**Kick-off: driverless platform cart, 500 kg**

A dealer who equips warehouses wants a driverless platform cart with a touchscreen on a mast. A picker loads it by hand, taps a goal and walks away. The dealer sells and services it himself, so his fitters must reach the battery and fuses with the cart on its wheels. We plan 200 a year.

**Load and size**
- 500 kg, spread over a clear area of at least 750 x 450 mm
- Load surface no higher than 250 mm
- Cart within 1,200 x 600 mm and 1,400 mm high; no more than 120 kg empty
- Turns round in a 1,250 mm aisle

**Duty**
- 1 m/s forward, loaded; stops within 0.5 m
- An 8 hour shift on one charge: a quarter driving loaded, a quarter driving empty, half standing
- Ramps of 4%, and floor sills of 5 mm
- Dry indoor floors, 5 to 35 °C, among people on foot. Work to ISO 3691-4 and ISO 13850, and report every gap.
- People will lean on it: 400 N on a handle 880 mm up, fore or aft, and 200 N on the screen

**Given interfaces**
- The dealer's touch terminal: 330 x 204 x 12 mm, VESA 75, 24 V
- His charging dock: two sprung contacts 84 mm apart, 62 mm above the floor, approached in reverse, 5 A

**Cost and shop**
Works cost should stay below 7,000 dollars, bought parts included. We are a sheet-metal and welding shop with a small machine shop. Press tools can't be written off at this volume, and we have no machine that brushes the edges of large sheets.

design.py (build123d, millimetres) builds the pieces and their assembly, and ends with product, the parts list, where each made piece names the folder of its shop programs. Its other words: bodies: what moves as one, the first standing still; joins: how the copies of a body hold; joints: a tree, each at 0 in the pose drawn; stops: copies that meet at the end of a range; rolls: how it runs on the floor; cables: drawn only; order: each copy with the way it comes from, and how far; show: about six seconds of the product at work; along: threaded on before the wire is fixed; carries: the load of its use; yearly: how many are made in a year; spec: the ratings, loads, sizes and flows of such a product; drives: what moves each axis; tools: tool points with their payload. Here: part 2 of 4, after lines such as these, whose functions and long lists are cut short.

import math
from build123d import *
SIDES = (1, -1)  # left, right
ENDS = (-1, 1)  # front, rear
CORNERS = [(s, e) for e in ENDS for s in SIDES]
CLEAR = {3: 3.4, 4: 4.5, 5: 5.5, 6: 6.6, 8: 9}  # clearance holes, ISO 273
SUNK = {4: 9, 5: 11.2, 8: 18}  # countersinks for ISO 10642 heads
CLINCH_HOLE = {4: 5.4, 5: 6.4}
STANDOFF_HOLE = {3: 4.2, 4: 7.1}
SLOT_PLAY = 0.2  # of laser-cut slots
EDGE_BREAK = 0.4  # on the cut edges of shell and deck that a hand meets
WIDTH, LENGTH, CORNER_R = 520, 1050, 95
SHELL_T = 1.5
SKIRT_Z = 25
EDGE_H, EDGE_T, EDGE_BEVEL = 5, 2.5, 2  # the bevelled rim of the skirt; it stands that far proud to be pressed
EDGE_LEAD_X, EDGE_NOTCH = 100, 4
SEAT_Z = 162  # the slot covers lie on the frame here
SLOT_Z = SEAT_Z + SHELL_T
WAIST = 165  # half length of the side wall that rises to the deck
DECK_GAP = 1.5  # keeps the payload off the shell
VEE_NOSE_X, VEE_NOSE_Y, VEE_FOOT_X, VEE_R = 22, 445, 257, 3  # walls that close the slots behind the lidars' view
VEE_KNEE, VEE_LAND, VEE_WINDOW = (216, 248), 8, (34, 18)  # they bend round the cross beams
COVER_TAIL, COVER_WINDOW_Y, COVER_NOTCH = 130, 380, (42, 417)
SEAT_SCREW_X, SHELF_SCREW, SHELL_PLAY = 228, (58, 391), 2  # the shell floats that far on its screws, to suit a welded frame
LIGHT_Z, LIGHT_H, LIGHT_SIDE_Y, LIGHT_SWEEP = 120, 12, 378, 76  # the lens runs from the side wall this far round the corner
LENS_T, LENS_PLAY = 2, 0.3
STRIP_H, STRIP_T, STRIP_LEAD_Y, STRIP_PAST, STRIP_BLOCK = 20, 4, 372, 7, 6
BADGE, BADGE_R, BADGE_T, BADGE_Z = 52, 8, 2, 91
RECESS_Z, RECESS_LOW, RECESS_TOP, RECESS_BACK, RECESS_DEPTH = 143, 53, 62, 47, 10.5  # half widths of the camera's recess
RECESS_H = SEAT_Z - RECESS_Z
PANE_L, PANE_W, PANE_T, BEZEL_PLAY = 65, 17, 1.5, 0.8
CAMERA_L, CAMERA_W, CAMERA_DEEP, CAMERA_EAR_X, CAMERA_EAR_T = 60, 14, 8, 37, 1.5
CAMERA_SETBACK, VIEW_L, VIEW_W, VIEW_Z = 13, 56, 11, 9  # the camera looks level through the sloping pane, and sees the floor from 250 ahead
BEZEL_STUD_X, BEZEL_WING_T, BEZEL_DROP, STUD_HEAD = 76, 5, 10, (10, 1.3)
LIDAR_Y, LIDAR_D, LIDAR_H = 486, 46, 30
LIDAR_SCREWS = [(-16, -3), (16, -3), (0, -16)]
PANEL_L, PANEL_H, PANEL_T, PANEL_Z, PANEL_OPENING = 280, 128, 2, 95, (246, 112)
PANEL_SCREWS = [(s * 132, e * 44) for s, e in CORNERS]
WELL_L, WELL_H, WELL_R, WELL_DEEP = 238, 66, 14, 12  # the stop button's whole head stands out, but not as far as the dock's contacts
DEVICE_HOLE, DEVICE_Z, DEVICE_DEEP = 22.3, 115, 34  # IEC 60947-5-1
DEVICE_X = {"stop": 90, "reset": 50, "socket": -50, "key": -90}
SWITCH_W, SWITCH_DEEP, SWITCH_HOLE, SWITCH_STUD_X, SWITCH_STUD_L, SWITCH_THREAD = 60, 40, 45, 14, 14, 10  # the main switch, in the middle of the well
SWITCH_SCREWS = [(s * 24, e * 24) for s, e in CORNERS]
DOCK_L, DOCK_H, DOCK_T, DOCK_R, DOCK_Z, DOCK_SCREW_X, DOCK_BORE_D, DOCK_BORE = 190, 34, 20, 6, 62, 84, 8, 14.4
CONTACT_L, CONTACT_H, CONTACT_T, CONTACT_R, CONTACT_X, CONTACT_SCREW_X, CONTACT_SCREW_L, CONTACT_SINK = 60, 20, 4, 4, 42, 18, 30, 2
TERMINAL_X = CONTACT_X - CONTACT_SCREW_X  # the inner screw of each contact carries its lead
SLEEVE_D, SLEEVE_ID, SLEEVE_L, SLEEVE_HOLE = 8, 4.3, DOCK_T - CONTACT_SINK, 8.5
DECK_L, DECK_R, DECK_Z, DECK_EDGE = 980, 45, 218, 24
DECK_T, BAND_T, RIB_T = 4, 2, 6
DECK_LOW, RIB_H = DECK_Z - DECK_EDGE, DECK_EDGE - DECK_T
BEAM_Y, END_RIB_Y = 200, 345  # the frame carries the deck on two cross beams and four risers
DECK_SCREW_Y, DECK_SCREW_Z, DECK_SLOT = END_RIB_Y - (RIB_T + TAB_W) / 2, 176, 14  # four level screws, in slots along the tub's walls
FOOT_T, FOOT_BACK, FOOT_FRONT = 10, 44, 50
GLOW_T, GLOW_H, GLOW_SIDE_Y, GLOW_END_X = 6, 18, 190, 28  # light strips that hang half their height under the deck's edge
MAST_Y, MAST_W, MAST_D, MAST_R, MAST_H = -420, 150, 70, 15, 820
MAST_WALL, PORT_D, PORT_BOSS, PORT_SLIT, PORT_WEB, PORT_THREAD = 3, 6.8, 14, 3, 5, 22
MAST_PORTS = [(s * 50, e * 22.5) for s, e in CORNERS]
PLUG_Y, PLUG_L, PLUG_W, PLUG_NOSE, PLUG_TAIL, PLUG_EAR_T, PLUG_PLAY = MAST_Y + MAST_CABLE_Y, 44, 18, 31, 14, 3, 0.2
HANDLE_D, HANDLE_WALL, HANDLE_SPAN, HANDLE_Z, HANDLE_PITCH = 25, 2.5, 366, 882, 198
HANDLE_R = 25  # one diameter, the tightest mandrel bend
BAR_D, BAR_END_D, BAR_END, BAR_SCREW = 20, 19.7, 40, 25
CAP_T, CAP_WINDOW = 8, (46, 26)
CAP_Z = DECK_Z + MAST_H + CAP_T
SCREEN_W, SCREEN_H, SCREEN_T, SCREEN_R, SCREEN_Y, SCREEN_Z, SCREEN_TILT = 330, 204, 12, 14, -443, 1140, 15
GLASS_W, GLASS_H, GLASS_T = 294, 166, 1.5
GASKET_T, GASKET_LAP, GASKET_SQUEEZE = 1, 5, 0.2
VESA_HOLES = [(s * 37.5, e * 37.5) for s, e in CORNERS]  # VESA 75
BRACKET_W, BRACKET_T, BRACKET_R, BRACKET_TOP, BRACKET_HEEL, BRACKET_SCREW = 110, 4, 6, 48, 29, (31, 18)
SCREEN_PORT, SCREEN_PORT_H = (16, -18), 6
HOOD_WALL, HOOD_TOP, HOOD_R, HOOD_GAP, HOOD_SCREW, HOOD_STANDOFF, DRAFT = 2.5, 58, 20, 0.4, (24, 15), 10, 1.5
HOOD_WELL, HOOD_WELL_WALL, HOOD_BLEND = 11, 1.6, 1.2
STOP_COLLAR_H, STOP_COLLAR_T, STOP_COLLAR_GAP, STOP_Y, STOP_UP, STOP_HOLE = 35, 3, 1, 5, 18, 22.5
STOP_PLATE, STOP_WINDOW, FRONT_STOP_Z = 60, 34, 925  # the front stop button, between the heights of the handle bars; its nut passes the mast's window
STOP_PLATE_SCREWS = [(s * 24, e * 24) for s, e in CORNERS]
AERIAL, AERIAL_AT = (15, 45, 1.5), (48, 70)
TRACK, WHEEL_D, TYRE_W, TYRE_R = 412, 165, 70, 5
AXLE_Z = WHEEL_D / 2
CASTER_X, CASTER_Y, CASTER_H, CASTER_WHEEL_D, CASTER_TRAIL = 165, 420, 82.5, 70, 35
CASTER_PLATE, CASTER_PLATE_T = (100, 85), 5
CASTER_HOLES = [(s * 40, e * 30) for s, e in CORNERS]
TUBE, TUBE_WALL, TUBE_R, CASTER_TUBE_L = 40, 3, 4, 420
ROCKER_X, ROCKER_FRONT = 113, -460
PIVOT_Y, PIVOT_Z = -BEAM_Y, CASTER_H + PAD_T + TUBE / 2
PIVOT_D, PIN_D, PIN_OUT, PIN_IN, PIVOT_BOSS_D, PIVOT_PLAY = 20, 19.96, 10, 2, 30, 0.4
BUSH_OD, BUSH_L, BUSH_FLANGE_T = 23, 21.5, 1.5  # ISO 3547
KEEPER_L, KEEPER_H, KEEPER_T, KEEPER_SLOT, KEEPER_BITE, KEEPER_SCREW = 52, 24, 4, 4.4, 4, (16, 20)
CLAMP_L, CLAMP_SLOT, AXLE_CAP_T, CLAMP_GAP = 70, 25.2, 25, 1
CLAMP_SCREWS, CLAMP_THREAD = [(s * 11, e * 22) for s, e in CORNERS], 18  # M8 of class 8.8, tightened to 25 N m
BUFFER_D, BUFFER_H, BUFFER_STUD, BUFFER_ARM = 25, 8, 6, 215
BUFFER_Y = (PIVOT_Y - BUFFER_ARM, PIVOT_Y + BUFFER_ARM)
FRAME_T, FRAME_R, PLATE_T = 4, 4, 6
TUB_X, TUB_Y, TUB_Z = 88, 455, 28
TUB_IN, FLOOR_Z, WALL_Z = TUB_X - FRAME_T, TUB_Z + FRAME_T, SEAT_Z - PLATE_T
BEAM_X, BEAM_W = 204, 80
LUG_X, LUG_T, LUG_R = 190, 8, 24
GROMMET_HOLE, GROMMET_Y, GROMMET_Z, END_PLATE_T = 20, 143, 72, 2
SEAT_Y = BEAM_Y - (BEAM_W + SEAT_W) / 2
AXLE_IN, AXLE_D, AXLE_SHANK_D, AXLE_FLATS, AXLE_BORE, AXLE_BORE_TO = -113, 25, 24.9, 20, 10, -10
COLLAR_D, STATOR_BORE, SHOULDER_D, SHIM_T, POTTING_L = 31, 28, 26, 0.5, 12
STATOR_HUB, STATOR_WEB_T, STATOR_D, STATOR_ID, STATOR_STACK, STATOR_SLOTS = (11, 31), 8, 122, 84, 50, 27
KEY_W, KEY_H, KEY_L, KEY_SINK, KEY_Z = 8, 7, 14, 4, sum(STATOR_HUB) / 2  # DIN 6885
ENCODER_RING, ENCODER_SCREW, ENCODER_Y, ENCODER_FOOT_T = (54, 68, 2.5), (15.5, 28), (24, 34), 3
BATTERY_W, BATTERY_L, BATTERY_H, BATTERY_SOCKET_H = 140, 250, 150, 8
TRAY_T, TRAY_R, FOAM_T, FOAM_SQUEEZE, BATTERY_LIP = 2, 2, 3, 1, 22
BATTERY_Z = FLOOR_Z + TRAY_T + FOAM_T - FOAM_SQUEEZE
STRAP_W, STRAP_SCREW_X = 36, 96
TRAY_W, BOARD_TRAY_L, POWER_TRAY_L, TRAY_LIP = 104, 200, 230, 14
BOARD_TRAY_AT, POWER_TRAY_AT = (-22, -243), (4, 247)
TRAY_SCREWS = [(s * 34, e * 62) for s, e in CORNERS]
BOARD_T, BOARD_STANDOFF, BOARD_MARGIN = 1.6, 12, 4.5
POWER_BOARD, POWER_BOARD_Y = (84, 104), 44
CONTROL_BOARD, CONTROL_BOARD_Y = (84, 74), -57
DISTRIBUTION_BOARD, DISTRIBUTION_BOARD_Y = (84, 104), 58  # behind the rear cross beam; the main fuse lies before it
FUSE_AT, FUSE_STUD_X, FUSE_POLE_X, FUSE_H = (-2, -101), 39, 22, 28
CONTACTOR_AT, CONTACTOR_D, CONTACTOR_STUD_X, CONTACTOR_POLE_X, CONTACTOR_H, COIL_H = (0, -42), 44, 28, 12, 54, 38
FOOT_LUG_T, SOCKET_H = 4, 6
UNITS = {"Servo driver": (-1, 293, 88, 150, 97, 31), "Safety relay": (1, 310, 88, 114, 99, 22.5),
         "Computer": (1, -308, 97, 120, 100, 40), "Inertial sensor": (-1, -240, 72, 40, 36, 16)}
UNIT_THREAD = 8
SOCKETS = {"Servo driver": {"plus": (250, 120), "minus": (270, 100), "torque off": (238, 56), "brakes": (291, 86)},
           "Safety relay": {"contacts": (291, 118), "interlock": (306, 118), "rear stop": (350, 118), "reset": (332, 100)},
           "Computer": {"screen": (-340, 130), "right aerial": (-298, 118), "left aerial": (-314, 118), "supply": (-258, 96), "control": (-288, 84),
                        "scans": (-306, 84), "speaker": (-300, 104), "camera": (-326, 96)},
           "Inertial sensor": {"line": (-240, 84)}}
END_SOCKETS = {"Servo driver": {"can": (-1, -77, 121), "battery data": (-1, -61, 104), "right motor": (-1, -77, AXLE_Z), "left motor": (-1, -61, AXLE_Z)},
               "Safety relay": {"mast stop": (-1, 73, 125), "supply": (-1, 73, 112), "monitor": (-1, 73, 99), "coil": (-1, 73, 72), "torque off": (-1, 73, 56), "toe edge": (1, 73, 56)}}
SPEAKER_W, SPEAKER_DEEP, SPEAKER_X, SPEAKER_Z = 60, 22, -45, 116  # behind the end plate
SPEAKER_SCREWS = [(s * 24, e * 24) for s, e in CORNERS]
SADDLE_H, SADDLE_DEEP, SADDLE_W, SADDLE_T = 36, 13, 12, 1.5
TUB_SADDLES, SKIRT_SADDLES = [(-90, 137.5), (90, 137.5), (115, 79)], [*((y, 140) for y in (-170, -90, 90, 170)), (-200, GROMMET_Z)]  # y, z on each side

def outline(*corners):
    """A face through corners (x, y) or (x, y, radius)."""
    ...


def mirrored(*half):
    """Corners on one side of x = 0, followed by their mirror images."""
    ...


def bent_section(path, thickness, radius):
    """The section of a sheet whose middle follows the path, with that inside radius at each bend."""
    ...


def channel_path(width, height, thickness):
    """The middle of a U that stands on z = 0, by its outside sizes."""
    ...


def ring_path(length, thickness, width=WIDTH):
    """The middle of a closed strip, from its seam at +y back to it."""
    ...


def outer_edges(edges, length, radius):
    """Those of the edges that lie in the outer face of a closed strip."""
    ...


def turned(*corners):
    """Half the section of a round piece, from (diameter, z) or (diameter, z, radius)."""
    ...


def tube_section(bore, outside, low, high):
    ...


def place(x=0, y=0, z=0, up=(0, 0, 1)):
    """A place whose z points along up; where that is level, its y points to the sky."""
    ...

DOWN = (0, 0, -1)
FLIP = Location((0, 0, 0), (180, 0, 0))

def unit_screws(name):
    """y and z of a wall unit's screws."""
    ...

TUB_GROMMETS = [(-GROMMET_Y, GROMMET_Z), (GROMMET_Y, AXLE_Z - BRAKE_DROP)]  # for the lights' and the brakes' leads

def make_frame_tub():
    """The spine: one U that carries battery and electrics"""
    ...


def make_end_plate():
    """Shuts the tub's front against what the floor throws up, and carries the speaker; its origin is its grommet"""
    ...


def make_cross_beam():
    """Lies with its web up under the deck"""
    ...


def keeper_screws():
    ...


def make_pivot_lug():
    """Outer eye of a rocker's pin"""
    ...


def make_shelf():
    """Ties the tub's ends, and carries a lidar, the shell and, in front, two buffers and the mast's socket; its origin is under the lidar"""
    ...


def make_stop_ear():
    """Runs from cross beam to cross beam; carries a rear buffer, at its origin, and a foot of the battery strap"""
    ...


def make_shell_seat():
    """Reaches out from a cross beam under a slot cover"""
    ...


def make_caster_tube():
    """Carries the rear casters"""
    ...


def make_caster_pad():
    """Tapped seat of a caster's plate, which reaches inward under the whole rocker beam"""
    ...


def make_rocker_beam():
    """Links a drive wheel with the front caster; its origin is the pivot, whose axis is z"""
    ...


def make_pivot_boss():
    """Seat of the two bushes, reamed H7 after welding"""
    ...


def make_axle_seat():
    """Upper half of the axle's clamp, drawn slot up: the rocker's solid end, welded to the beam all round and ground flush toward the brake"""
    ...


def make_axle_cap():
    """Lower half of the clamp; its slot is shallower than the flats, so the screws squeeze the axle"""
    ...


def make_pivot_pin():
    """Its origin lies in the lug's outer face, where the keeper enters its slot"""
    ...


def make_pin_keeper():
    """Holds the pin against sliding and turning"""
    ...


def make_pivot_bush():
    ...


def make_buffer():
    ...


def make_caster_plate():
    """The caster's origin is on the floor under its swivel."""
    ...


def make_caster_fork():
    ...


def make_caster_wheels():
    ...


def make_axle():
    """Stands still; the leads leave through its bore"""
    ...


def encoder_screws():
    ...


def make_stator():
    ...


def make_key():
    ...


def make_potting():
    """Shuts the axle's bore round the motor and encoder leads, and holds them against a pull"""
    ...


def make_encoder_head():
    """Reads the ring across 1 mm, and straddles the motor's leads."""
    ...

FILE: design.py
def make_slot_light():
    x, y = WIDTH / 2 - BAND_T - GLOW_T / 2, DECK_L / 2 - BAND_T - GLOW_T / 2
    with BuildPart() as light:
        extrude(bent_section([(x, GLOW_SIDE_Y), (x, y), (GLOW_END_X, y)], GLOW_T, DECK_R - BAND_T - GLOW_T), GLOW_H / 2, both=True)
    return light.part


def make_cable_bushing(hole, plate):
    """Its barb snaps out behind the plate"""
    bore, shank, grip = hole - 4, hole - 0.3, plate + 0.1
    with BuildPart() as bushing:
        revolve(turned((bore, -1.5, 1), (hole + 4, -1.5), (hole + 4, 0), (shank, 0), (shank, grip), (hole + 0.8, grip), (hole - 1, plate + 5), (bore, plate + 5, 1)), Axis.Z)
    return bushing.part


def make_cable_saddle():
    """Its back is z = 0; the leads are pushed in through the slit"""
    with BuildPart() as saddle:
        with BuildSketch(Plane.YZ):
            with Locations((0, SADDLE_DEEP / 2)):
                RectangleRounded(SADDLE_H, SADDLE_DEEP, 2)
                Rectangle(SADDLE_H - 2 * SADDLE_T, SADDLE_DEEP - 2 * SADDLE_T, mode=Mode.SUBTRACT)
            with Locations((0, SADDLE_DEEP)):
                Rectangle(1, 3 * SADDLE_T, mode=Mode.SUBTRACT)
        extrude(amount=SADDLE_W / 2, both=True)
    return saddle.part


# ---------------------------------------------------------------- Shell

CORNER_AT = (WIDTH / 2 - CORNER_R, LENGTH / 2 - CORNER_R)


def corner_path(radius, side_y, end_x):
    """The middle of a strip round the rear left corner, about the corner's centre."""
    return [(radius, side_y - CORNER_AT[1]), (radius, radius), (end_x - CORNER_AT[0], radius)]


def light_window(height):
    """The room of a corner light's slot, about the corner's centre."""
    side, deep = LIGHT_SIDE_Y - CORNER_AT[1], 10
    way = Vector(1, 0, 0).rotate(Axis.Z, LIGHT_SWEEP)
    with BuildPart() as window:
        revolve(tube_section(2 * CORNER_R - deep, 2 * CORNER_R + deep, -height / 2, height / 2), Axis.Z, LIGHT_SWEEP)
        with Locations((CORNER_R, side / 2)):
            Box(deep, -side, height)
        with Locations(place(CORNER_R, side, 0, (1, 0, 0)), place(*(way * CORNER_R), way)):
            Cylinder(height / 2, deep)
    return window.part


def corner_places(x, y, z):
    """The four corners, for a piece drawn at the rear left that is the same upside down."""
    turns = {(1, 1): (0, 0, 0), (-1, 1): (0, 180, 0), (1, -1): (180, 0, 0), (-1, -1): (0, 0, 180)}
    return [Location((s * x, e * y, z), turns[s, e]) for s, e in CORNERS]


def recess_notch():
    """x and z of the notch in the skirt's upper edge."""
    flare = (RECESS_TOP - RECESS_LOW) / RECESS_H
    return mirrored((RECESS_LOW, RECESS_Z), (RECESS_TOP + 2 * SHELL_T * flare, SLOT_Z + SHELL_T))


def make_skirt():
    """One strip, rolled at the four corners and welded at the rear."""
    top, upright = DECK_LOW - DECK_GAP, Plane.XZ
    side_view = mirrored((LENGTH, SKIRT_Z), (LENGTH, SLOT_Z), (WAIST, SLOT_Z), (WAIST, top))
    window = light_window(LIGHT_H)
    with BuildPart() as skirt:
        extrude(bent_section(ring_path(LENGTH, SHELL_T), SHELL_T, CORNER_R - SHELL_T), top)
        extrude(Plane.YZ * outline(*side_view), WIDTH, both=True, mode=Mode.INTERSECT)
        extrude(upright * outline(*recess_notch()), LENGTH, dir=(0, -1, 0), mode=Mode.SUBTRACT)
        chamfer(outer_edges(skirt.edges().filter_by_position(Axis.Z, LIGHT_Z, DECK_LOW), LENGTH, CORNER_R), EDGE_BREAK)
        chamfer([edge for edge in skirt.edges().group_by(Axis.Z)[0] if edge.length > 2 * SHELL_T], EDGE_BREAK)  # both sides: the shell is lifted by this rim
        with Locations(*corner_places(*CORNER_AT, LIGHT_Z)):
            add(window, mode=Mode.SUBTRACT)
        with BuildSketch(upright.shift_origin((0, 0, PANEL_Z))):  # opening for the rear panel
            RectangleRounded(*PANEL_OPENING, 6)
            with Locations(*PANEL_SCREWS):
                Circle(CLINCH_HOLE[4] / 2)
            with Locations((EDGE_LEAD_X, SKIRT_Z - PANEL_Z)):  # for the toe edge's lead
                Rectangle(EDGE_NOTCH, 2 * EDGE_NOTCH)
        extrude(amount=-LENGTH, mode=Mode.SUBTRACT)
    return skirt.part


def make_toe_edge():
    """A switching ribbon on the skirt's rim, with the steel behind it. It reports a touch at creeping speed"""
    with BuildPart() as edge:
        with BuildSketch():
            RectangleRounded(WIDTH + 2 * EDGE_T, LENGTH + 2 * EDGE_T, CORNER_R + EDGE_T)
        extrude(amount=EDGE_H)
        chamfer(edge.edges().group_by(Axis.Z)[0], EDGE_BEVEL)
        with BuildSketch():
            RectangleRounded(WIDTH, LENGTH, CORNER_R)
        extrude(amount=EDGE_H, mode=Mode.SUBTRACT)
    return edge.part


VEE_CORNERS = [(VEE_FOOT_X, WAIST), VEE_KNEE, (VEE_NOSE_X, VEE_NOSE_Y)]


def vee_flank(y, inset=0):
    """x of the leg that runs to the V's nose, or of a line that far behind it; and the way in which the leg faces."""
    (x0, y0), (x1, y1) = VEE_CORNERS[-2:]
    faces = Vector(y1 - y0, x0 - x1).normalized()
    return x0 + (x1 - x0) * (y - y0) / (y1 - y0) - inset / faces.X, faces


def vee_path():
    return mirrored(*[(-x, y) for x, y in VEE_CORNERS])


def make_vee_wall():
    x, faces = vee_flank(DECK_SCREW_Y)
    with BuildPart() as wall:
        extrude(bent_section(vee_path(), SHELL_T, VEE_R), DECK_LOW - DECK_GAP - SLOT_Z)
        for s in SIDES:  # a long key reaches the deck screws through the lidar slot and these windows
            with BuildSketch(place(s * x, DECK_SCREW_Y, DECK_SCREW_Z - SLOT_Z, (s * faces.X, faces.Y, 0))):
                SlotOverall(*VEE_WINDOW)
            extrude(amount=SHELL_T, both=True, mode=Mode.SUBTRACT)
    return wall.part


COVER_FIXINGS = [(s * x, y) for x, y in ((SEAT_SCREW_X, SEAT_Y), SHELF_SCREW) for s in SIDES]


def make_slot_cover(end):
    """The floor of a lidar slot; its window lies behind the V wall"""
    x, y, beam_x, beam_y = WIDTH / 2 - SHELL_T, LENGTH / 2 - SHELL_T, BEAM_X + 3, BEAM_Y + BEAM_W / 2 + 3
    right = [(*COVER_NOTCH, 8), (COVER_NOTCH[0], COVER_WINDOW_Y, 3), (vee_flank(COVER_WINDOW_Y, VEE_LAND)[0], COVER_WINDOW_Y, 3),
             (beam_x, beam_y, 2), (beam_x, COVER_TAIL, 5), (x, COVER_TAIL), (x, y, CORNER_R - SHELL_T)]
    if end < 0:  # the camera's recess
        right += [(RECESS_TOP, y), (RECESS_BACK, y - RECESS_DEPTH)]
    with BuildPart() as cover:
        extrude(outline(*mirrored(*right)), SHELL_T)
        if end < 0:  # the rest of the outline is welded to the skirt, or lies behind the V wall
            upper = cover.edges().group_by(Axis.Z)[-1]
            chamfer(upper.filter_by_position(Axis.Y, LIDAR_Y, y).filter_by_position(Axis.X, -RECESS_TOP, RECESS_TOP), EDGE_BREAK)
        with Locations((0, LIDAR_Y)):
            Hole(LIDAR_D / 2 + SHELL_PLAY)
        with Locations(*COVER_FIXINGS):
            Hole(5 / 2 + SHELL_PLAY)
    return cover.part


def make_front_cover():
    return make_slot_cover(-1)


def make_rear_cover():
    return make_slot_cover(1)


LENS_R = CORNER_R - SHELL_T  # inside


def lens_path():
    return corner_path(LENS_R + LENS_T / 2, LIGHT_SIDE_Y - LIGHT_H, CORNER_AT[0] - LIGHT_H)


def make_light_lens():
    window = light_window(LIGHT_H - 2 * LENS_PLAY)
    with BuildPart() as lens:
        extrude(bent_section(lens_path(), LENS_T, LENS_R), LIGHT_H, both=True)
        add(window, mode=Mode.INTERSECT)
    return lens.part


def make_corner_light():
    path = corner_path(LENS_R - STRIP_T / 2, STRIP_LEAD_Y - STRIP_PAST, CORNER_AT[0] - 2)
    with BuildPart() as light:
        extrude(bent_section(path, STRIP_T, LENS_R - STRIP_T), STRIP_H / 2, both=True)
        with Locations((LENS_R - STRIP_T - STRIP_BLOCK / 2, STRIP_LEAD_Y - CORNER_AT[1])):
            Box(STRIP_BLOCK, 2 * STRIP_PAST, STRIP_H)
    return light.part


def make_badge():
    with BuildPart() as badge:
        with BuildSketch():
            RectangleRounded(BADGE, BADGE, BADGE_R)
        extrude(amount=BADGE_T)
    return badge.part


# The recess's sloping face, from the middle of its lower edge; z points into the robot
SLOPE = Plane((0, RECESS_DEPTH / 2, RECESS_H / 2), x_dir=(-1, 0, 0), z_dir=(0, RECESS_H, -RECESS_DEPTH))
CAMERA_FACE = Plane((0, CAMERA_SETBACK, RECESS_H / 2), x_dir=(-1, 0, 0), z_dir=(0, 1, 0))
CAMERA_EARS = [(s * CAMERA_EAR_X, 0) for s in SIDES]


def make_camera_bezel():
    flare, half, back = (RECESS_TOP - RECESS_BACK) / RECESS_DEPTH, RECESS_TOP + 4, CAMERA_SETBACK + CAMERA_DEEP
    low = outline(*mirrored((RECESS_LOW + flare, -1), (RECESS_LOW, 0)))
    high = Plane.XY.offset(RECESS_H) * outline(*mirrored((RECESS_TOP + flare, -1), (RECESS_BACK, RECESS_DEPTH)))
    with BuildPart() as bezel:
        extrude(Plane.YZ * outline((0, -BEZEL_DROP), (BEZEL_WING_T, -BEZEL_DROP), (back, 0), (back, RECESS_H), (0, RECESS_H)), half, both=True)
        with BuildSketch(Plane.XZ):  # wings for the studs
            RectangleRounded(2 * (BEZEL_STUD_X + 9), 2 * BEZEL_DROP, 4)
        extrude(amount=-BEZEL_WING_T)
        with Locations(*[place(s * BEZEL_STUD_X, up=(0, -1, 0)) for s in SIDES]):
            CounterBoreHole(CLEAR[4] / 2, STUD_HEAD[0] / 2 + 0.5, STUD_HEAD[1] + 0.3)
        loft([low, high], ruled=True, mode=Mode.SUBTRACT)
        with BuildSketch(SLOPE):
            SlotOverall(PANE_L + BEZEL_PLAY, PANE_W + BEZEL_PLAY)
        extrude(amount=PANE_T, mode=Mode.SUBTRACT)
        with BuildSketch(CAMERA_FACE.offset(-BEZEL_PLAY / 2)):
            SlotOverall(CAMERA_L + BEZEL_PLAY, CAMERA_W + BEZEL_PLAY)
        extrude(amount=back, mode=Mode.SUBTRACT)
        with BuildSketch(CAMERA_FACE.shift_origin((0, CAMERA_SETBACK, VIEW_Z))):
            SlotOverall(VIEW_L, VIEW_W)
        extrude(amount=-CAMERA_SETBACK, mode=Mode.SUBTRACT)
        with Locations(CAMERA_FACE.offset(CAMERA_DEEP)), Locations(*CAMERA_EARS):
            Hole(2.3 / 2, 9.5)
    return bezel.part


def make_camera_pane():
    with BuildPart() as pane:
        with BuildSketch():
            SlotOverall(PANE_L, PANE_W)
        extrude(amount=PANE_T)
    return pane.part


def make_camera():
    """z = 0 is its face."""
    with BuildPart() as camera:
        with BuildSketch():
            SlotOverall(CAMERA_L, CAMERA_W)
        extrude(amount=CAMERA_DEEP)
        with BuildSketch(Plane.XY.offset(CAMERA_DEEP)):
            SlotOverall(2 * CAMERA_EAR_X + 10, CAMERA_W)
            with Locations(*CAMERA_EARS):
                Circle(CLEAR[3] / 2, mode=Mode.SUBTRACT)
        extrude(amount=CAMERA_EAR_T)
        with Locations(place(up=DOWN)), GridLocations(20, 0, 3, 1):
            Hole(3.5, 0.5)
    return camera.part


def make_lidar():
    r = LIDAR_D
    with BuildPart() as lidar:
        revolve(turned((0, 0), (r, 0), (r, 8), (r - 2, 9), (r - 2, LIDAR_H - 7), (r, LIDAR_H - 6), (r, LIDAR_H, 2), (0, LIDAR_H)), Axis.Z)
        with Locations(*[place(x, y, 0, DOWN) for x, y in LIDAR_SCREWS]):
            Hole(3 / 2, 6)
    return lidar.part


def make_weld_stud():
    with BuildPart() as stud:
        revolve(turned((0, 0), (STUD_HEAD[0], 0), STUD_HEAD, (4, STUD_HEAD[1]), (4, 12), (0, 12)), Axis.Z)
    return stud.part


# ---------------------------------------------------------------- Rear panel

def contact_fixings():
    return [(s * (CONTACT_X + CONTACT_SCREW_X), 0) for s in SIDES]


def contact_terminals():
    return [(s * TERMINAL_X, 0) for s in SIDES]


def contact_screws():
    return contact_fixings() + contact_terminals()


def make_rear_panel():
    with BuildPart() as panel:
        with BuildSketch():
            RectangleRounded(PANEL_L, PANEL_H, 8)
            with Locations(*PANEL_SCREWS):
                Circle(CLEAR[4] / 2, mode=Mode.SUBTRACT)
            with Locations((0, DEVICE_Z - PANEL_Z)):
                RectangleRounded(WELL_L - 2 * SHELL_T, WELL_H - 2 * SHELL_T, WELL_R - SHELL_T, mode=Mode.SUBTRACT)
            with Locations(*[(s * CONTACT_X, DOCK_Z - PANEL_Z) for s in SIDES]):
                SlotCenterToCenter(2 * CONTACT_SCREW_X, 18, mode=Mode.SUBTRACT)
            with Locations(*[(s * DOCK_SCREW_X, DOCK_Z - PANEL_Z) for s in SIDES]):
                Circle(CLINCH_HOLE[4] / 2, mode=Mode.SUBTRACT)
        extrude(amount=PANEL_T)
        chamfer(panel.faces().sort_by(Axis.Z)[-1].wires().sort_by(SortBy.LENGTH)[-2:].edges(), EDGE_BREAK)  # the well's mouth and the outline
    return panel.part


def make_well_wall():
    with BuildPart() as wall:
        extrude(bent_section(ring_path(WELL_H, SHELL_T, WELL_L), SHELL_T, WELL_R - SHELL_T), WELL_DEEP - PANEL_T)
    return wall.part


def make_well_floor():
    with BuildPart() as floor:
        with BuildSketch():
            RectangleRounded(WELL_L, WELL_H, WELL_R)
            with Locations(*[(x, 0) for x in DEVICE_X.values()]):
                Circle(DEVICE_HOLE / 2, mode=Mode.SUBTRACT)
            Circle(SWITCH_HOLE / 2, mode=Mode.SUBTRACT)
            with Locations(*SWITCH_SCREWS):
                Circle(CLEAR[4] / 2, mode=Mode.SUBTRACT)
        extrude(amount=PANEL_T)
    return floor.part


def make_dock_block():
    with BuildPart() as block:
        with BuildSketch():
            RectangleRounded(DOCK_L, DOCK_H, DOCK_R)
        extrude(amount=DOCK_T)
        with BuildSketch(Plane.XY.offset(DOCK_T)):
            with Locations(*[(s * CONTACT_X, 0) for s in SIDES]):
                RectangleRounded(CONTACT_L + 2 * SLOT_PLAY, CONTACT_H + 2 * SLOT_PLAY, CONTACT_R + SLOT_PLAY)
        extrude(amount=-CONTACT_SINK, mode=Mode.SUBTRACT)
        with Locations(*contact_fixings()):
            Hole(CLEAR[4] / 2)
        with Locations(*contact_terminals()):
            Hole(SLEEVE_HOLE / 2)
        with Locations(*[(s * DOCK_SCREW_X, 0, DOCK_T) for s in SIDES]):
            CounterBoreHole(CLEAR[4] / 2, DOCK_BORE_D / 2, DOCK_BORE)
    return block.part


def make_dock_contact():
    with BuildPart() as contact:
        with BuildSketch():
            RectangleRounded(CONTACT_L, CONTACT_H, CONTACT_R)
        extrude(amount=CONTACT_T)
        with Locations(*[(s * CONTACT_SCREW_X, 0, CONTACT_T) for s in SIDES]):
            CounterSinkHole(CLEAR[4] / 2, SUNK[4] / 2, counter_sink_angle=90)
    return contact.part


def make_terminal_sleeve():
    """Reaches through the dock block, so that the nut squeezes ring terminal, sleeve and contact metal on metal"""
    with BuildPart() as sleeve:
        revolve(tube_section(SLEEVE_ID, SLEEVE_D, 0, SLEEVE_L), Axis.Z)
    return sleeve.part


def panel_device(head):
    """A 22 mm panel device: its head as (diameter, z) above the panel's face, its thread and body below."""
    return turned((0, -DEVICE_DEEP), (21, -DEVICE_DEEP), (21, -14), (22, -14), (22, 0), *head)


def make_stop_button():
    with BuildPart() as button:
        revolve(panel_device([(30, 0), (30, 6), (22, 8), (22, 15), (40, 17), (40, 28, 5), (0, 30)]), Axis.Z)
    return button.part


def make_reset_button():
    with BuildPart() as button:
        revolve(panel_device([(28, 0), (28, 5, 1.5), (21, 5), (21, 4), (19, 4), (19, 6, 1), (0, 6)]), Axis.Z)
    return button.part


def make_brake_key():
    with BuildPart() as switch:
        revolve(panel_device([(28, 0), (28, 8, 2), (0, 8)]), Axis.Z)
        with Locations((0, 0, 8)):
            Box(2, 9, 8, mode=Mode.SUBTRACT)
    return switch.part


def make_main_switch():
    """A battery isolator, screwed to the back of the well's floor at z = 0; the ring terminals of its two leads go on M6 studs."""
    collar = SWITCH_HOLE - 1
    with BuildPart() as switch:
        with BuildSketch():
            RectangleRounded(SWITCH_W, SWITCH_W, 5)
        extrude(amount=-SWITCH_DEEP)
        with Locations(*SWITCH_SCREWS):
            Hole(4 / 2, SWITCH_THREAD)
        revolve(turned((0, 0), (collar, 0), (collar, 5), (collar - 2, 6), (38, 6), (38, 11, 2), (0, 11)), Axis.Z)
        with BuildSketch(Plane.XY.offset(11)):  # the knob's wing
            SlotOverall(36, 10, rotation=90)
        extrude(amount=16)
        with Locations(place(z=-SWITCH_DEEP, up=DOWN)):
            Box(2, SWITCH_W - 20, SWITCH_STUD_L, align=(Align.CENTER, Align.CENTER, Align.MIN))  # barrier between the studs
            with GridLocations(2 * SWITCH_STUD_X, 0, 2, 1):
                Cylinder(14 / 2, 4, align=(Align.CENTER, Align.CENTER, Align.MIN))
                Cylinder(6 / 2, SWITCH_STUD_L, align=(Align.CENTER, Align.CENTER, Align.MIN))
    return switch.part


def make_charge_socket():
    with BuildPart() as socket:
        revolve(panel_device([(30, 0), (30, 4, 1), (17, 4), (17, -10), (0, -10)]), Axis.Z)
        with Locations((0, 0, -6)), PolarLocations(4.5, 3, 90):
            Cylinder(1.2, 8)
    return socket.part


def make_panel_nut():
    with BuildPart() as nut:
        with BuildSketch():
            RegularPolygon(27 / 2, 6, major_radius=False)
            Circle(22 / 2, mode=Mode.SUBTRACT)
        extrude(amount=4)
    return nut.part


# ---------------------------------------------------------------- Mast and screen

def mast_section():
    """An extrusion with four open screw ports"""
    with BuildSketch() as section:
        RectangleRounded(MAST_W, MAST_D, MAST_R)
        RectangleRounded(MAST_W - 2 * MAST_WALL, MAST_D - 2 * MAST_WALL, MAST_R - MAST_WALL, mode=Mode.SUBTRACT)
        for x, y in MAST_PORTS:
            with Locations((x, y)):
                Circle(PORT_BOSS / 2)
            with Locations((x, (y + math.copysign(MAST_D / 2 - 1, y)) / 2)):
                Rectangle(PORT_WEB, MAST_D / 2 - 1 - abs(y))
            with Locations((x, y)):
                Circle(PORT_D / 2, mode=Mode.SUBTRACT)
            with Locations((x, y - math.copysign(PORT_BOSS / 4 + 1, y))):
                Rectangle(PORT_SLIT, PORT_BOSS / 2, mode=Mode.SUBTRACT)
    return section.sketch


BAR_Z = [HANDLE_Z + e * HANDLE_PITCH / 2 for e in ENDS]

def make_mast():
    section = mast_section()
    with BuildPart() as mast:
        extrude(section, MAST_H)
        with Locations(*[(x, y, z) for x, y in MAST_PORTS for z in (0, MAST_H)]):
            Cylinder(8 / 2, 2 * PORT_THREAD, mode=Mode.SUBTRACT)
        with Locations(*[place(0, 0, z - DECK_Z, (1, 0, 0)) for z in BAR_Z]):
            Cylinder((BAR_D + SLOT_PLAY) / 2, MAST_W, mode=Mode.SUBTRACT)
        with Locations(place(0, -MAST_D / 2, FRONT_STOP_Z - DECK_Z, (0, -1, 0))):  # for the front stop button and its plate
            Cylinder(STOP_WINDOW / 2, 3 * MAST_WALL, mode=Mode.SUBTRACT)
            with Locations(*STOP_PLATE_SCREWS):
                Cylinder(3 / 2, 3 * MAST_WALL, mode=Mode.SUBTRACT)
    return mast.part


HANDLE_OUT = (HANDLE_SPAN - MAST_W - HANDLE_D) / 2


def make_handle():
    """A bent tube whose ends slide onto the two bars; it is screwed from behind."""
    half = HANDLE_PITCH / 2
    with BuildPart() as handle:
        with BuildLine():
            FilletPolyline((0, -half), (HANDLE_OUT, -half), (HANDLE_OUT, half), (0, half), radius=HANDLE_R)
        with BuildSketch(Plane.YZ.shift_origin((0, -half, 0))):
            Circle(HANDLE_D / 2)
            Circle(HANDLE_D / 2 - HANDLE_WALL, mode=Mode.SUBTRACT)
        sweep()
        with Locations(*[(BAR_SCREW, e * half, HANDLE_D / 2) for e in ENDS]):
            Hole(CLEAR[5] / 2, HANDLE_D / 2)
    return handle.part


def bar_end():
    end = MAST_W / 2 + BAR_END
    return [(BAR_END_D - 2, end), (BAR_END_D, end - 1), (BAR_END_D, MAST_W / 2), (BAR_D, MAST_W / 2 - 1)]


def make_handle_bar():
    """Crosses the mast and carries both handles"""
    with BuildPart() as bar:
        revolve(turned((0, bar_end()[0][1]), *bar_end(), *[(d, -z) for d, z in reversed(bar_end())], (0, -bar_end()[0][1])), Axis.Z)
        with Locations(*[place(0, 0, s * (MAST_W / 2 + BAR_SCREW), (1, 0, 0)) for s in SIDES]):
            Hole(5 / 2)
    return bar.part


def bracket_screws():
    return [(s * BRACKET_SCREW[0], BRACKET_SCREW[1]) for s in SIDES]


def make_mast_cap():
    """Closes the mast behind the screen"""
    with BuildPart() as cap:
        with BuildSketch():
            RectangleRounded(MAST_W, MAST_D, MAST_R)
            with Locations((0, CAP_WINDOW[1] / 2)):
                RectangleRounded(*CAP_WINDOW, 6, mode=Mode.SUBTRACT)
        extrude(amount=CAP_T)
        with Locations(*[(x, y, CAP_T) for x, y in MAST_PORTS]):
            CounterSinkHole(CLEAR[8] / 2, SUNK[8] / 2, counter_sink_angle=90)
        with Locations(*bracket_screws()):
            Hole(6 / 2)
    return cap.part


# The screen's back, from the middle of the cap's top; z points rearward
BACKWARD = Vector(0, 1, 0).rotate(Axis.X, -SCREEN_TILT)
SCREEN_BACK = Plane(Vector(0, SCREEN_Y - MAST_Y, SCREEN_Z - CAP_Z) + BACKWARD * SCREEN_T, x_dir=(-1, 0, 0), z_dir=BACKWARD)
HOOD_SCREWS = [(s * HOOD_SCREW[0], HOOD_SCREW[1]) for s in SIDES]


def stop_collar_path():
    x, y = (MAST_W - STOP_COLLAR_T) / 2, (MAST_D - STOP_COLLAR_T) / 2
    return mirrored((-x, -MAST_D / 2), (-x, y))


def make_stop_collar():
    """Stands on the cap, and takes the blow on either stop button; the load can neither hide nor press them"""
    with BuildPart() as collar:
        extrude(bent_section(stop_collar_path(), STOP_COLLAR_T, MAST_R - STOP_COLLAR_T), STOP_COLLAR_H)
        split(bisect_by=SCREEN_BACK.offset(STOP_COLLAR_GAP), keep=Keep.TOP)
        with Locations(place(0, STOP_Y, STOP_UP, (1, 0, 0))):
            Hole(STOP_HOLE / 2)
    return collar.part


def make_stop_plate():
    """Carries the front stop button, whose nut is tightened before the plate goes onto the mast"""
    with BuildPart() as plate:
        with BuildSketch():
            RectangleRounded(STOP_PLATE, STOP_PLATE, 6)
            Circle(STOP_HOLE / 2, mode=Mode.SUBTRACT)
            with Locations(*STOP_PLATE_SCREWS):
                Circle(CLEAR[3] / 2, mode=Mode.SUBTRACT)
        extrude(amount=STOP_COLLAR_T)
    return plate.part


def bracket_path():
    top = SCREEN_BACK.from_local_coords((0, BRACKET_TOP, BRACKET_T / 2))
    knee = top.Y - (top.Z - BRACKET_T / 2) * math.tan(math.radians(SCREEN_TILT))
    return [(top.Y, top.Z), (knee, BRACKET_T / 2), (BRACKET_HEEL, BRACKET_T / 2)]


def make_screen_bracket():
    """VESA 75"""
    with BuildPart() as bracket:
        extrude(Plane.YZ * bent_section(bracket_path(), BRACKET_T, BRACKET_R), BRACKET_W / 2, both=True)
        with BuildSketch():
            with Locations((0, CAP_WINDOW[1])):
                RectangleRounded(CAP_WINDOW[0], 2 * CAP_WINDOW[1], 6)
            with Locations(*bracket_screws()):
                Circle(CLEAR[6] / 2)
        extrude(amount=BRACKET_T, mode=Mode.SUBTRACT)
        with BuildSketch(SCREEN_BACK):
            with Locations(*VESA_HOLES):
                Circle(CLEAR[4] / 2)
            with Locations(*HOOD_SCREWS):
                Circle(STANDOFF_HOLE[4] / 2)
            with Locations((0, SCREEN_PORT[1])):
                RectangleRounded(2 * SCREEN_PORT[0] + 20, 18, 5)
        extrude(amount=BRACKET_T, mode=Mode.SUBTRACT)
    return bracket.part


def on_screen(origin, z_dir):
    """A plane, given from the middle of the cap's top, in the axes of the screen's back."""
    return Plane(SCREEN_BACK.location.inverse() * Plane(origin, z_dir=z_dir).location)


HOOD_FLOOR, HOOD_BACK = on_screen((0, 0, STOP_COLLAR_H), (0, 0, 1)), on_screen((0, MAST_D / 2, 0), (0, 1, 0))


def hood_body(inset):
    """The hood as a solid, less inset all round."""
    with BuildPart() as body:
        with BuildSketch(Plane.XY.offset(HOOD_GAP)):
            with Locations((0, HOOD_TOP - SCREEN_H / 2)):
                RectangleRounded(MAST_W - 2 * inset, SCREEN_H - 2 * inset, HOOD_R - inset)
        extrude(amount=1.5 * MAST_D, taper=DRAFT)
        split(bisect_by=HOOD_BACK.offset(-inset), keep=Keep.BOTTOM)
        fillet(body.faces().filter_by(HOOD_BACK)[0].edges(), MAST_R - inset)
        split(bisect_by=HOOD_FLOOR, keep=Keep.TOP)
    return body.part


def hood_wells(diameter, floor):
    """Two cones from over the standoffs out through the hood's back."""
    with BuildPart() as wells:
        with Locations(*[(x, y, floor) for x, y in HOOD_SCREWS]):
            Cone(diameter / 2, diameter / 2 + MAST_D * math.tan(math.radians(DRAFT)), MAST_D, align=(Align.CENTER, Align.CENTER, Align.MIN))
        fillet(wells.edges().filter_by(GeomType.CIRCLE).group_by(Axis.Z)[0], HOOD_BLEND)
    return wells.part


def make_screen_hood():
    """Covers the screen's bracket and plugs, and holds the aerials; z = 0 is the screen's back"""
    outside, inside = hood_body(0), hood_body(HOOD_WALL)
    bosses, wells = hood_wells(HOOD_WELL + 2 * HOOD_WELL_WALL, HOOD_STANDOFF), hood_wells(HOOD_WELL, HOOD_STANDOFF + HOOD_WALL)
    with BuildPart() as hood:
        add(outside)
        add(inside, mode=Mode.SUBTRACT)
        add(bosses)
        add(outside, mode=Mode.INTERSECT)
        fillet([edge for wire in hood.faces().filter_by(HOOD_BACK).sort_by(Axis.Z)[0].inner_wires() for edge in wire.edges()], HOOD_BLEND)
        add(wells, mode=Mode.SUBTRACT)
        with Locations(*HOOD_SCREWS):
            Hole(CLEAR[4] / 2)
    return hood.part


def make_screen():
    """z = 0 is its back."""
    with BuildPart() as screen:
        with BuildSketch():
            RectangleRounded(SCREEN_W, SCREEN_H, SCREEN_R)
        extrude(amount=-SCREEN_T)
        fillet(screen.edges().group_by(Axis.Z)[-1], 4)
        fillet(screen.edges().group_by(Axis.Z)[0], 2)
        with Locations((0, 0, -SCREEN_T)):
            Box(GLASS_W + 2 * GASKET_T, GLASS_H + 2 * GASKET_T, 2 * (GLASS_T + GASKET_T), mode=Mode.SUBTRACT)
        with Locations(place(0, (SCREEN_H + GLASS_H) / 4, -SCREEN_T, DOWN)):  # its own camera
            Hole(2.5, 1)
        with Locations(*VESA_HOLES):
            Hole(4 / 2, 7)
        with Locations(*[(s * SCREEN_PORT[0], SCREEN_PORT[1]) for s in SIDES]):
            Box(14, 10, 2 * SCREEN_PORT_H)
    return screen.part


def make_screen_glass():
    with BuildPart() as glass:
        with Locations((0, 0, GLASS_T / 2 - SCREEN_T)):
            Box(GLASS_W, GLASS_H, GLASS_T)
    return glass.part


def make_screen_gasket():
    """The bed of the glass"""
    with BuildPart() as gasket:
        with BuildSketch(Plane.XY.offset(-SCREEN_T)):
            Rectangle(GLASS_W + 2 * GASKET_T, GLASS_H + 2 * GASKET_T)
            Rectangle(GLASS_W - 2 * GASKET_LAP, GLASS_H - 2 * GASKET_LAP, mode=Mode.SUBTRACT)
        extrude(amount=GLASS_T + GASKET_T)
        with Locations((0, 0, -SCREEN_T)):
            Box(*(size - 2 * GASKET_SQUEEZE for size in (GLASS_W, GLASS_H, 2 * GLASS_T)), mode=Mode.SUBTRACT)
    return gasket.part


def make_aerial():
    with BuildPart() as aerial:
        Box(AERIAL[0], AERIAL[1], AERIAL[2], align=(Align.CENTER, Align.MIN, Align.MIN))
        Box(6, 6, 4, align=(Align.CENTER, Align.MIN, Align.MIN))
    return aerial.part


# ---------------------------------------------------------------- Battery and electrics

# The sockets lie in a row above the rear units and below the rear cross beam, before which a hand reaches them
BATTERY_SOCKETS, BATTERY_SOCKET_Z = {"data": -55, "minus": -37, "plus": -19, "board": 55}, 143


def make_battery():
    with BuildPart() as battery:
        with BuildSketch():
            RectangleRounded(BATTERY_W, BATTERY_L, 8)
        extrude(amount=BATTERY_H)
        fillet(battery.edges().group_by(Axis.Z)[-1], 4)
        with Locations(*[(x, BATTERY_L / 2, BATTERY_SOCKET_Z - BATTERY_Z) for x in BATTERY_SOCKETS.values()]):  # keyed sockets
            Box(14, 2 * BATTERY_SOCKET_H, 12)
        with Locations(*[(0, e * 80, BATTERY_H) for e in ENDS]):  # grips
            Box(80, 24, 30, mode=Mode.SUBTRACT)
    return battery.part


def battery_tray_path():
    return channel_path(BATTERY_L + 2 * TRAY_T + 1, BATTERY_LIP, TRAY_T)


def make_battery_tray():
    with BuildPart() as tray:
        extrude(Plane.YZ * bent_section(battery_tray_path(), TRAY_T, TRAY_R), BATTERY_W / 2, both=True)
    return tray.part


STRAP_H = BATTERY_Z + BATTERY_H + FOAM_T - FOAM_SQUEEZE - SEAT_Z  # under its bridge


def strap_path():
    leg = (BATTERY_W + TRAY_T) / 2 + 1
    return mirrored((-STRAP_SCREW_X - 12, TRAY_T / 2), (-leg, TRAY_T / 2), (-leg, STRAP_H + TRAY_T / 2))


def make_battery_strap():
    with BuildPart() as strap:
        extrude(Plane.XZ * bent_section(strap_path(), TRAY_T, TRAY_R), STRAP_W / 2, both=True)
        with Locations(*[(s * STRAP_SCREW_X, 0) for s in SIDES]):
            Hole(CLEAR[6] / 2)
    return strap.part


def make_battery_pad():
    with BuildPart() as pad:
        with BuildSketch():
            RectangleRounded(BATTERY_W - 12, STRAP_W, 3)
        extrude(amount=FOAM_T)
    return pad.part


def board_holes(size):
    return [(s * (size[0] / 2 - BOARD_MARGIN), e * (size[1] / 2 - BOARD_MARGIN)) for s, e in CORNERS]


def board_posts(*boards):
    return [(x, y + at) for size, at in boards for x, y in board_holes(size)]


BOARD_POSTS = board_posts((POWER_BOARD, POWER_BOARD_Y), (CONTROL_BOARD, CONTROL_BOARD_Y))
DISTRIBUTION_POSTS = board_posts((DISTRIBUTION_BOARD, DISTRIBUTION_BOARD_Y))


def tray_studs():
    return [(x + s * stud, y) for (x, y), stud in ((FUSE_AT, FUSE_STUD_X), (CONTACTOR_AT, CONTACTOR_STUD_X)) for s in SIDES]


def tray_path():
    return channel_path(TRAY_W, TRAY_LIP, TRAY_T)


def make_tray(length, posts, studs=()):
    with BuildPart() as tray:
        extrude(Plane.XZ * bent_section(tray_path(), TRAY_T, TRAY_R), length / 2, both=True)
        with Locations(*TRAY_SCREWS):
            Hole(CLINCH_HOLE[5] / 2)
        with Locations(*posts):
            Hole(STANDOFF_HOLE[3] / 2)
        if studs:
            with Locations(*studs):
                Hole(4 / 2)
    return tray.part


def make_board_tray():
    return make_tray(BOARD_TRAY_L, BOARD_POSTS)


def make_power_tray():
    return make_tray(POWER_TRAY_L, DISTRIBUTION_POSTS, tray_studs())


def make_board(size):
    with BuildPart() as board:
        with BuildSketch():
            Rectangle(*size)
            with Locations(*board_holes(size)):
                Circle(3.2 / 2, mode=Mode.SUBTRACT)
        extrude(amount=BOARD_T)
    return board.part


def make_power_board():
    return make_board(POWER_BOARD)


def make_control_board():
    return make_board(CONTROL_BOARD)


def make_distribution_board():
    return make_board(DISTRIBUTION_BOARD)


def make_fuse_holder():
    with BuildPart() as holder:
        with BuildSketch():
            SlotOverall(2 * FUSE_STUD_X + 12, 14)
            with Locations(*[(s * FUSE_STUD_X, 0) for s in SIDES]):
                Circle(CLEAR[4] / 2, mode=Mode.SUBTRACT)
        extrude(amount=FOOT_LUG_T)
        with BuildSketch():
            RectangleRounded(2 * FUSE_POLE_X + 18, 24, 4)
        extrude(amount=FUSE_H - 6)
        with Locations(*[(s * FUSE_POLE_X, 0, FUSE_H - 3) for s in SIDES]):
            Cylinder(6, 6)
        with Locations((0, 0, FUSE_H - 4)):
            Box(2 * FUSE_POLE_X, 10, 4)
    return holder.part


def make_contactor():
    with BuildPart() as contactor:
        with BuildSketch():
            SlotOverall(2 * CONTACTOR_STUD_X + 12, 16)
            with Locations(*[(s * CONTACTOR_STUD_X, 0) for s in SIDES]):
                Circle(CLEAR[4] / 2, mode=Mode.SUBTRACT)
        extrude(amount=FOOT_LUG_T)
        revolve(turned((0, 0), (CONTACTOR_D, 0), (CONTACTOR_D, CONTACTOR_H - 8, 3), (0, CONTACTOR_H - 8)), Axis.Z)
        with Locations(*[(s * CONTACTOR_POLE_X, 0, CONTACTOR_H - 4) for s in SIDES]):
            Cylinder(7, 8)
        with Locations((0, 0, CONTACTOR_H - 4)):
            Box(2, 30, 8)
    return contactor.part


def on_wall(name, y, z):
    """A point of the robot's y and z in a wall unit's own x and y."""
    side, at_y, at_z, *_ = UNITS[name]
    return -side * (y - at_y), z - at_z


def unit_taps(name):
    return [on_wall(name, y, z) for y, z in unit_screws(name)]


def make_wall_unit(name):
    side, _, at_z, length, height, depth = UNITS[name]
    with BuildPart() as unit:
        with BuildSketch():
            RectangleRounded(length, height, 4)
        extrude(amount=depth)
        chamfer(unit.edges().group_by(Axis.Z)[-1], 1)
        with Locations(*[(*on_wall(name, y, z), depth) for y, z in SOCKETS[name].values()]):
            Box(12, 8, 2 * SOCKET_H)
        if name in END_SOCKETS:
            with Locations(*[(-side * end * length / 2, z - at_z, TUB_IN - side * x) for end, x, z in END_SOCKETS[name].values()]):
                Box(2 * SOCKET_H, 8, 9)
        with Locations(*[place(x, y, 0, DOWN) for x, y in unit_taps(name)]):
            Hole(4 / 2, UNIT_THREAD)
        if name in ("Servo driver", "Computer"):  # cooling ribs
            with Locations((0, -height / 2 + 20, depth)), GridLocations(8, 0, 12, 1):
                Box(4, 24, 10, mode=Mode.SUBTRACT)
    return unit.part


def make_speaker():
    with BuildPart() as speaker:
        with BuildSketch():
            RectangleRounded(SPEAKER_W, SPEAKER_W, 4)
        extrude(amount=SPEAKER_DEEP)
        chamfer(speaker.edges().group_by(Axis.Z)[-1], 1)
        Cone(SPEAKER_W / 2 - 4, 10, 8, align=(Align.CENTER, Align.CENTER, Align.MIN), mode=Mode.SUBTRACT)
        with Locations((0, 0, SPEAKER_DEEP)):  # keyed socket
            Box(12, 8, 2 * SOCKET_H)
        with Locations(*[place(x, y, 0, DOWN) for x, y in SPEAKER_SCREWS]):
            Hole(4 / 2, UNIT_THREAD)
    return speaker.part


# ---------------------------------------------------------------- Standard parts

DECK_WASHER, SHELL_WASHER = (16, 1.6), (15, 1.2)  # ISO 7089 and ISO 7093


def make_screw(size, length, head):
    """head: "cap" ISO 4762, "button" ISO 7380, "sunk" ISO 10642 or "tapping"."""
    tip = min(0.12 * size, 0.6)
    shank = [(0, -length), (size - 2 * tip, -length), (size, tip - length)]
    if head == "cap":
        d, top = {3: 5.5, 4: 7, 5: 8.5, 6: 10, 8: 13}[size], size
        shape, key = [(size, 0), (d, 0), (d, 0.9 * top), (d - 0.2 * top, top)], {3: 2.5, 4: 3, 5: 4, 6: 5, 8: 6}[size]
    elif head == "sunk":
        d, top = {4: 8.96, 5: 11.2, 8: 17.92}[size], 0
        shape, key = [(size, (size - d) / 2), (d, 0)], {4: 2.5, 5: 3, 8: 5}[size]
    else:
        d, top = {2.9: (5.5, 2.4), 3: (5.7, 1.65), 4: (7.6, 2.2), 5: (9.5, 2.75), 6: (10.5, 3.3), 8: (14, 4.4)}[size]
        shape, key = [(size, 0), (d, 0), (d, 0.15 * top), (0.88 * d, 0.42 * top), (0.45 * d, top)], 0.6 * size
    with BuildPart() as screw:
        revolve(turned(*shank, *shape, (0, top)), Axis.Z)
        with BuildSketch(Plane.XY.offset(top)):
            RegularPolygon(key / 2, 6, major_radius=False)
        extrude(amount=-0.35 * size, mode=Mode.SUBTRACT)
    return screw.part


def make_washer_screw(size, length, washer):
    """A cap screw with a captive washer, of that diameter and thickness; z = 0 is under the washer."""
    screw = make_screw(size, length, "cap")
    with BuildPart() as both:
        with Locations((0, 0, washer[1])):
            add(screw)
        Cylinder(washer[0] / 2, washer[1], align=(Align.CENTER, Align.CENTER, Align.MIN))
    return both.part


def make_lock_nut():
    with BuildPart() as nut:
        with BuildSketch():
            RegularPolygon(7 / 2, 6, major_radius=False)
        extrude(amount=3.2)
        Cylinder(6.6 / 2, 5, align=(Align.CENTER, Align.CENTER, Align.MIN))
        Hole(4 / 2)
    return nut.part


def make_clinch_nut(size):
    body, shank = {4: 7.9, 5: 8.7}[size], CLINCH_HOLE[size]
    with BuildPart() as nut:
        revolve(turned((size, -0.9), (shank, -0.9), (shank, 0), (body, 0), (body, 2), (size, 2)), Axis.Z)
    return nut.part


def make_standoff(size, length):
    with BuildPart() as standoff:
        revolve(tube_section(size, STANDOFF_HOLE[size], 0, length), Axis.Z)
    return standoff.part


def make_clinch_stud():
    with BuildPart() as stud:
        revolve(turned((0, 0), (4, 0), (4, 11.5), (3.1, 12), (0, 12)), Axis.Z)
    return stud.part


# ---------------------------------------------------------------- Places

def end_place(end, x=0, y=0, z=0):
    """For a piece drawn at the rear; the front one is turned round."""
    return Location((end * x, end * y, z), (0, 0, 0 if end > 0 else 180))


def outward(side, x, y, z):
    return place(side * x, y, z, (side, 0, 0))


def hub(side, z=0):
    return outward(side, TRACK / 2 + z, 0, AXLE_Z)


def beside(side, x, y, z):
    """For a piece drawn at the left; the right one is turned round."""
    return Location((side * x, y, z), (0, 0, 90 - 90 * side))


def pivot(side, x):
    return outward(side, x, PIVOT_Y, PIVOT_Z)


def caster(side, end):
    return Location((side * CASTER_X, end * CASTER_Y, 0))


def wall(name):
    side, y, z, *_ = UNITS[name]
    return place(side * TUB_IN, y, z, (-side, 0, 0))


def rear(x, z, out=0):
    """On the rear panel's outer face, or that far outside it."""
    return place(x, LENGTH / 2 + PANEL_T + out, z, (0, 1, 0))


def in_well(name):
    return rear(DEVICE_X[name], DEVICE_Z, -WELL_DEEP)


def on_tray(tray, x=0, y=0, z=0):
    return Location((tray[0] + x, tray[1] + y, FLOOR_Z + z))


def at(base, points, z=0, flip=False):
    return [base * Location((x, y, z)) * (FLIP if flip else Location()) for x, y in points]


HEAD = Location((0, MAST_Y, CAP_Z))
SCREEN = HEAD * SCREEN_BACK.location
BEZEL = Location((0, SHELL_T - LENGTH / 2, RECESS_Z))
CAMERA = BEZEL * CAMERA_FACE.location
MAIN_SWITCH = rear(0, DEVICE_Z, -WELL_DEEP - PANEL_T)
MAST_PLUG, MAST_SOCKET = Location((0, PLUG_Y, DECK_Z - DECK_T - FOOT_T)), Location((0, PLUG_Y, SEAT_Z))
SPEAKER = place(SPEAKER_X, -TUB_Y, SPEAKER_Z, (0, 1, 0))
STOP_PLATE_AT = place(0, MAST_Y - MAST_D / 2, FRONT_STOP_Z, (0, -1, 0))
MAST_STOPS = [*(outward(s, MAST_W / 2, MAST_Y + STOP_Y, CAP_Z + STOP_UP) for s in SIDES), STOP_PLATE_AT * place(z=STOP_COLLAR_T)]
BOARD_Z = FLOOR_Z + BOARD_STANDOFF
BOARD_SCREWS = [*at(on_tray(BOARD_TRAY_AT), BOARD_POSTS), *at(on_tray(POWER_TRAY_AT), DISTRIBUTION_POSTS)]
END_PLATE = place(0, -TUB_Y, GROMMET_Z, (0, -1, 0))

# A rocker turns until its beam, or the axle's seat, meets the far edge of a buffer
BUFFER_EDGE = (BUFFER_ARM + BUFFER_D / 2, WALL_Z - BUFFER_H - PIVOT_Z)
ROCKER_SWING = round(math.degrees(math.atan2(BUFFER_EDGE[1], BUFFER_EDGE[0]) - math.asin(TUBE / 2 / math.hypot(*BUFFER_EDGE))), 2)

if __name__ == "__main__":
    button_4x8, button_4x10, button_5x10 = make_screw(4, 8, "button"), make_screw(4, 10, "button"), make_screw(5, 10, "button")
    lock_nut, clinch_4, lidar = make_lock_nut(), make_clinch_nut(4), make_lidar()

    def copies(piece, places):
        return [spot * piece for spot in places]

    assembly = Compound(children=[
        Location((0, 0, TUB_Z)) * make_frame_tub(),  # Frame tub-1
        *copies(make_cross_beam(), [Location((0, e * BEAM_Y, DECK_LOW), (180, 0, 90)) for e in ENDS]),  # Cross beam
        *copies(make_pivot_lug(), [pivot(s, LUG_X) for s in SIDES]),  # Pivot lug
        *copies(make_shelf(), [end_place(e, 0, LIDAR_Y, WALL_Z) for e in ENDS]),  # Shelf
        END_PLATE * make_end_plate(),  # End plate-1
        *copies(make_stop_ear(), [Location((s * ROCKER_X, BUFFER_Y[1], WALL_Z + PLATE_T / 2), (0, 90 - 90 * s, 0)) for s in SIDES]),  # Stop ear
        *copies(make_shell_seat(), [beside(s, SEAT_SCREW_X, e * SEAT_Y, WALL_Z + PLATE_T / 2) for s, e in CORNERS]),  # Shell seat
        Location((0, CASTER_Y, PIVOT_Z)) * make_caster_tube(),  # Caster tube-1
        *copies(make_caster_pad(), [beside(s, CASTER_X, e * CASTER_Y, CASTER_H) for s, e in CORNERS]),  # Caster pad
        Location((0, 0, FLOOR_Z)) * make_battery_tray(),  # Battery tray-1
        *copies(make_buffer(), [Location((s * ROCKER_X, y, WALL_Z)) for y in BUFFER_Y for s in SIDES]),  # Buffer
        *copies(make_cable_bushing(GROMMET_HOLE, FRAME_T), [outward(s, TUB_X, y, z) * FLIP for y, z in TUB_GROMMETS for s in SIDES]),  # Grommet
        END_PLATE * place(z=END_PLATE_T, up=DOWN) * make_cable_bushing(GROMMET_HOLE, END_PLATE_T),  # End grommet-1
        *copies(make_cable_saddle(), [place(s * x, y, z, (-s, 0, 0)) for x, spots in ((TUB_IN, TUB_SADDLES), (WIDTH / 2 - SHELL_T, SKIRT_SADDLES)) for s in SIDES for y, z in spots]),  # Cable saddle

        *copies(make_rocker_beam(), [place(s * ROCKER_X, PIVOT_Y, PIVOT_Z, (1, 0, 0)) for s in SIDES]),  # Rocker beam
        *copies(make_pivot_boss(), [pivot(s, TUB_X + PIVOT_PLAY + BUSH_FLANGE_T) for s in SIDES]),  # Pivot boss
        *copies(make_axle_seat(), [Location((s * ROCKER_X, 0, AXLE_Z), (180, 0, 90)) for s in SIDES]),  # Axle seat
        *copies(make_axle_cap(), [Location((s * ROCKER_X, 0, AXLE_Z - CLAMP_GAP), (0, 0, 90)) for s in SIDES]),  # Axle cap
        *copies(make_screw(8, 40, "cap"), [p for s in SIDES for p in at(Location((s * ROCKER_X, 0, AXLE_Z - CLAMP_GAP - AXLE_CAP_T)), CLAMP_SCREWS, flip=True)]),  # Clamp screw
        *copies(make_pivot_bush(), [p for s in SIDES for p in (pivot(s, TUB_X + PIVOT_PLAY + BUSH_FLANGE_T) * FLIP, pivot(s, LUG_X - PIVOT_PLAY - BUSH_FLANGE_T))]),  # Pivot bush
        *copies(make_pivot_pin(), [pivot(s, LUG_X + LUG_T) for s in SIDES]),  # Pivot pin
        *copies(make_pin_keeper(), [pivot(s, LUG_X + LUG_T) for s in SIDES]),  # Pin keeper
        *copies(make_screw(6, 12, "cap"), [p for s in SIDES for p in at(pivot(s, LUG_X + LUG_T), keeper_screws(), KEEPER_T)]),  # Keeper screw
        *copies(make_caster_plate(), [caster(s, e) for s, e in CORNERS]),  # Caster plate
        *copies(make_caster_fork(), [caster(s, e) for s, e in CORNERS]),  # Caster fork
        *copies(make_caster_wheels(), [caster(s, e) * place(0, CASTER_TRAIL, CASTER_WHEEL_D / 2, (1, 0, 0)) for s, e in CORNERS]),  # Caster wheels
        *copies(make_screw(8, 16, "button"), [p for s, e in CORNERS for p in at(caster(s, e), CASTER_HOLES, CASTER_H - CASTER_PLATE_T, True)]),  # Caster screw

        *copies(make_axle(), [hub(s) for s in SIDES]),  # Axle
        *copies(make_key(), [hub(s, KEY_Z) * Location((0, STATOR_BORE / 2 - KEY_SINK, 0)) for s in SIDES]),  # Stator key
        *copies(make_stator(), [hub(s) for s in SIDES]),  # Stator
        *copies(make_encoder_head(), [hub(s) for s in SIDES]),  # Encoder head
        *copies(make_screw(3, 10, "cap"), [p for s in SIDES for p in at(hub(s), encoder_screws(), STATOR_HUB[0] - ENCODER_FOOT_T, True)]),  # Encoder screw
        *copies(make_potting(), [hub(s, AXLE_IN) for s in SIDES]),  # Lead potting
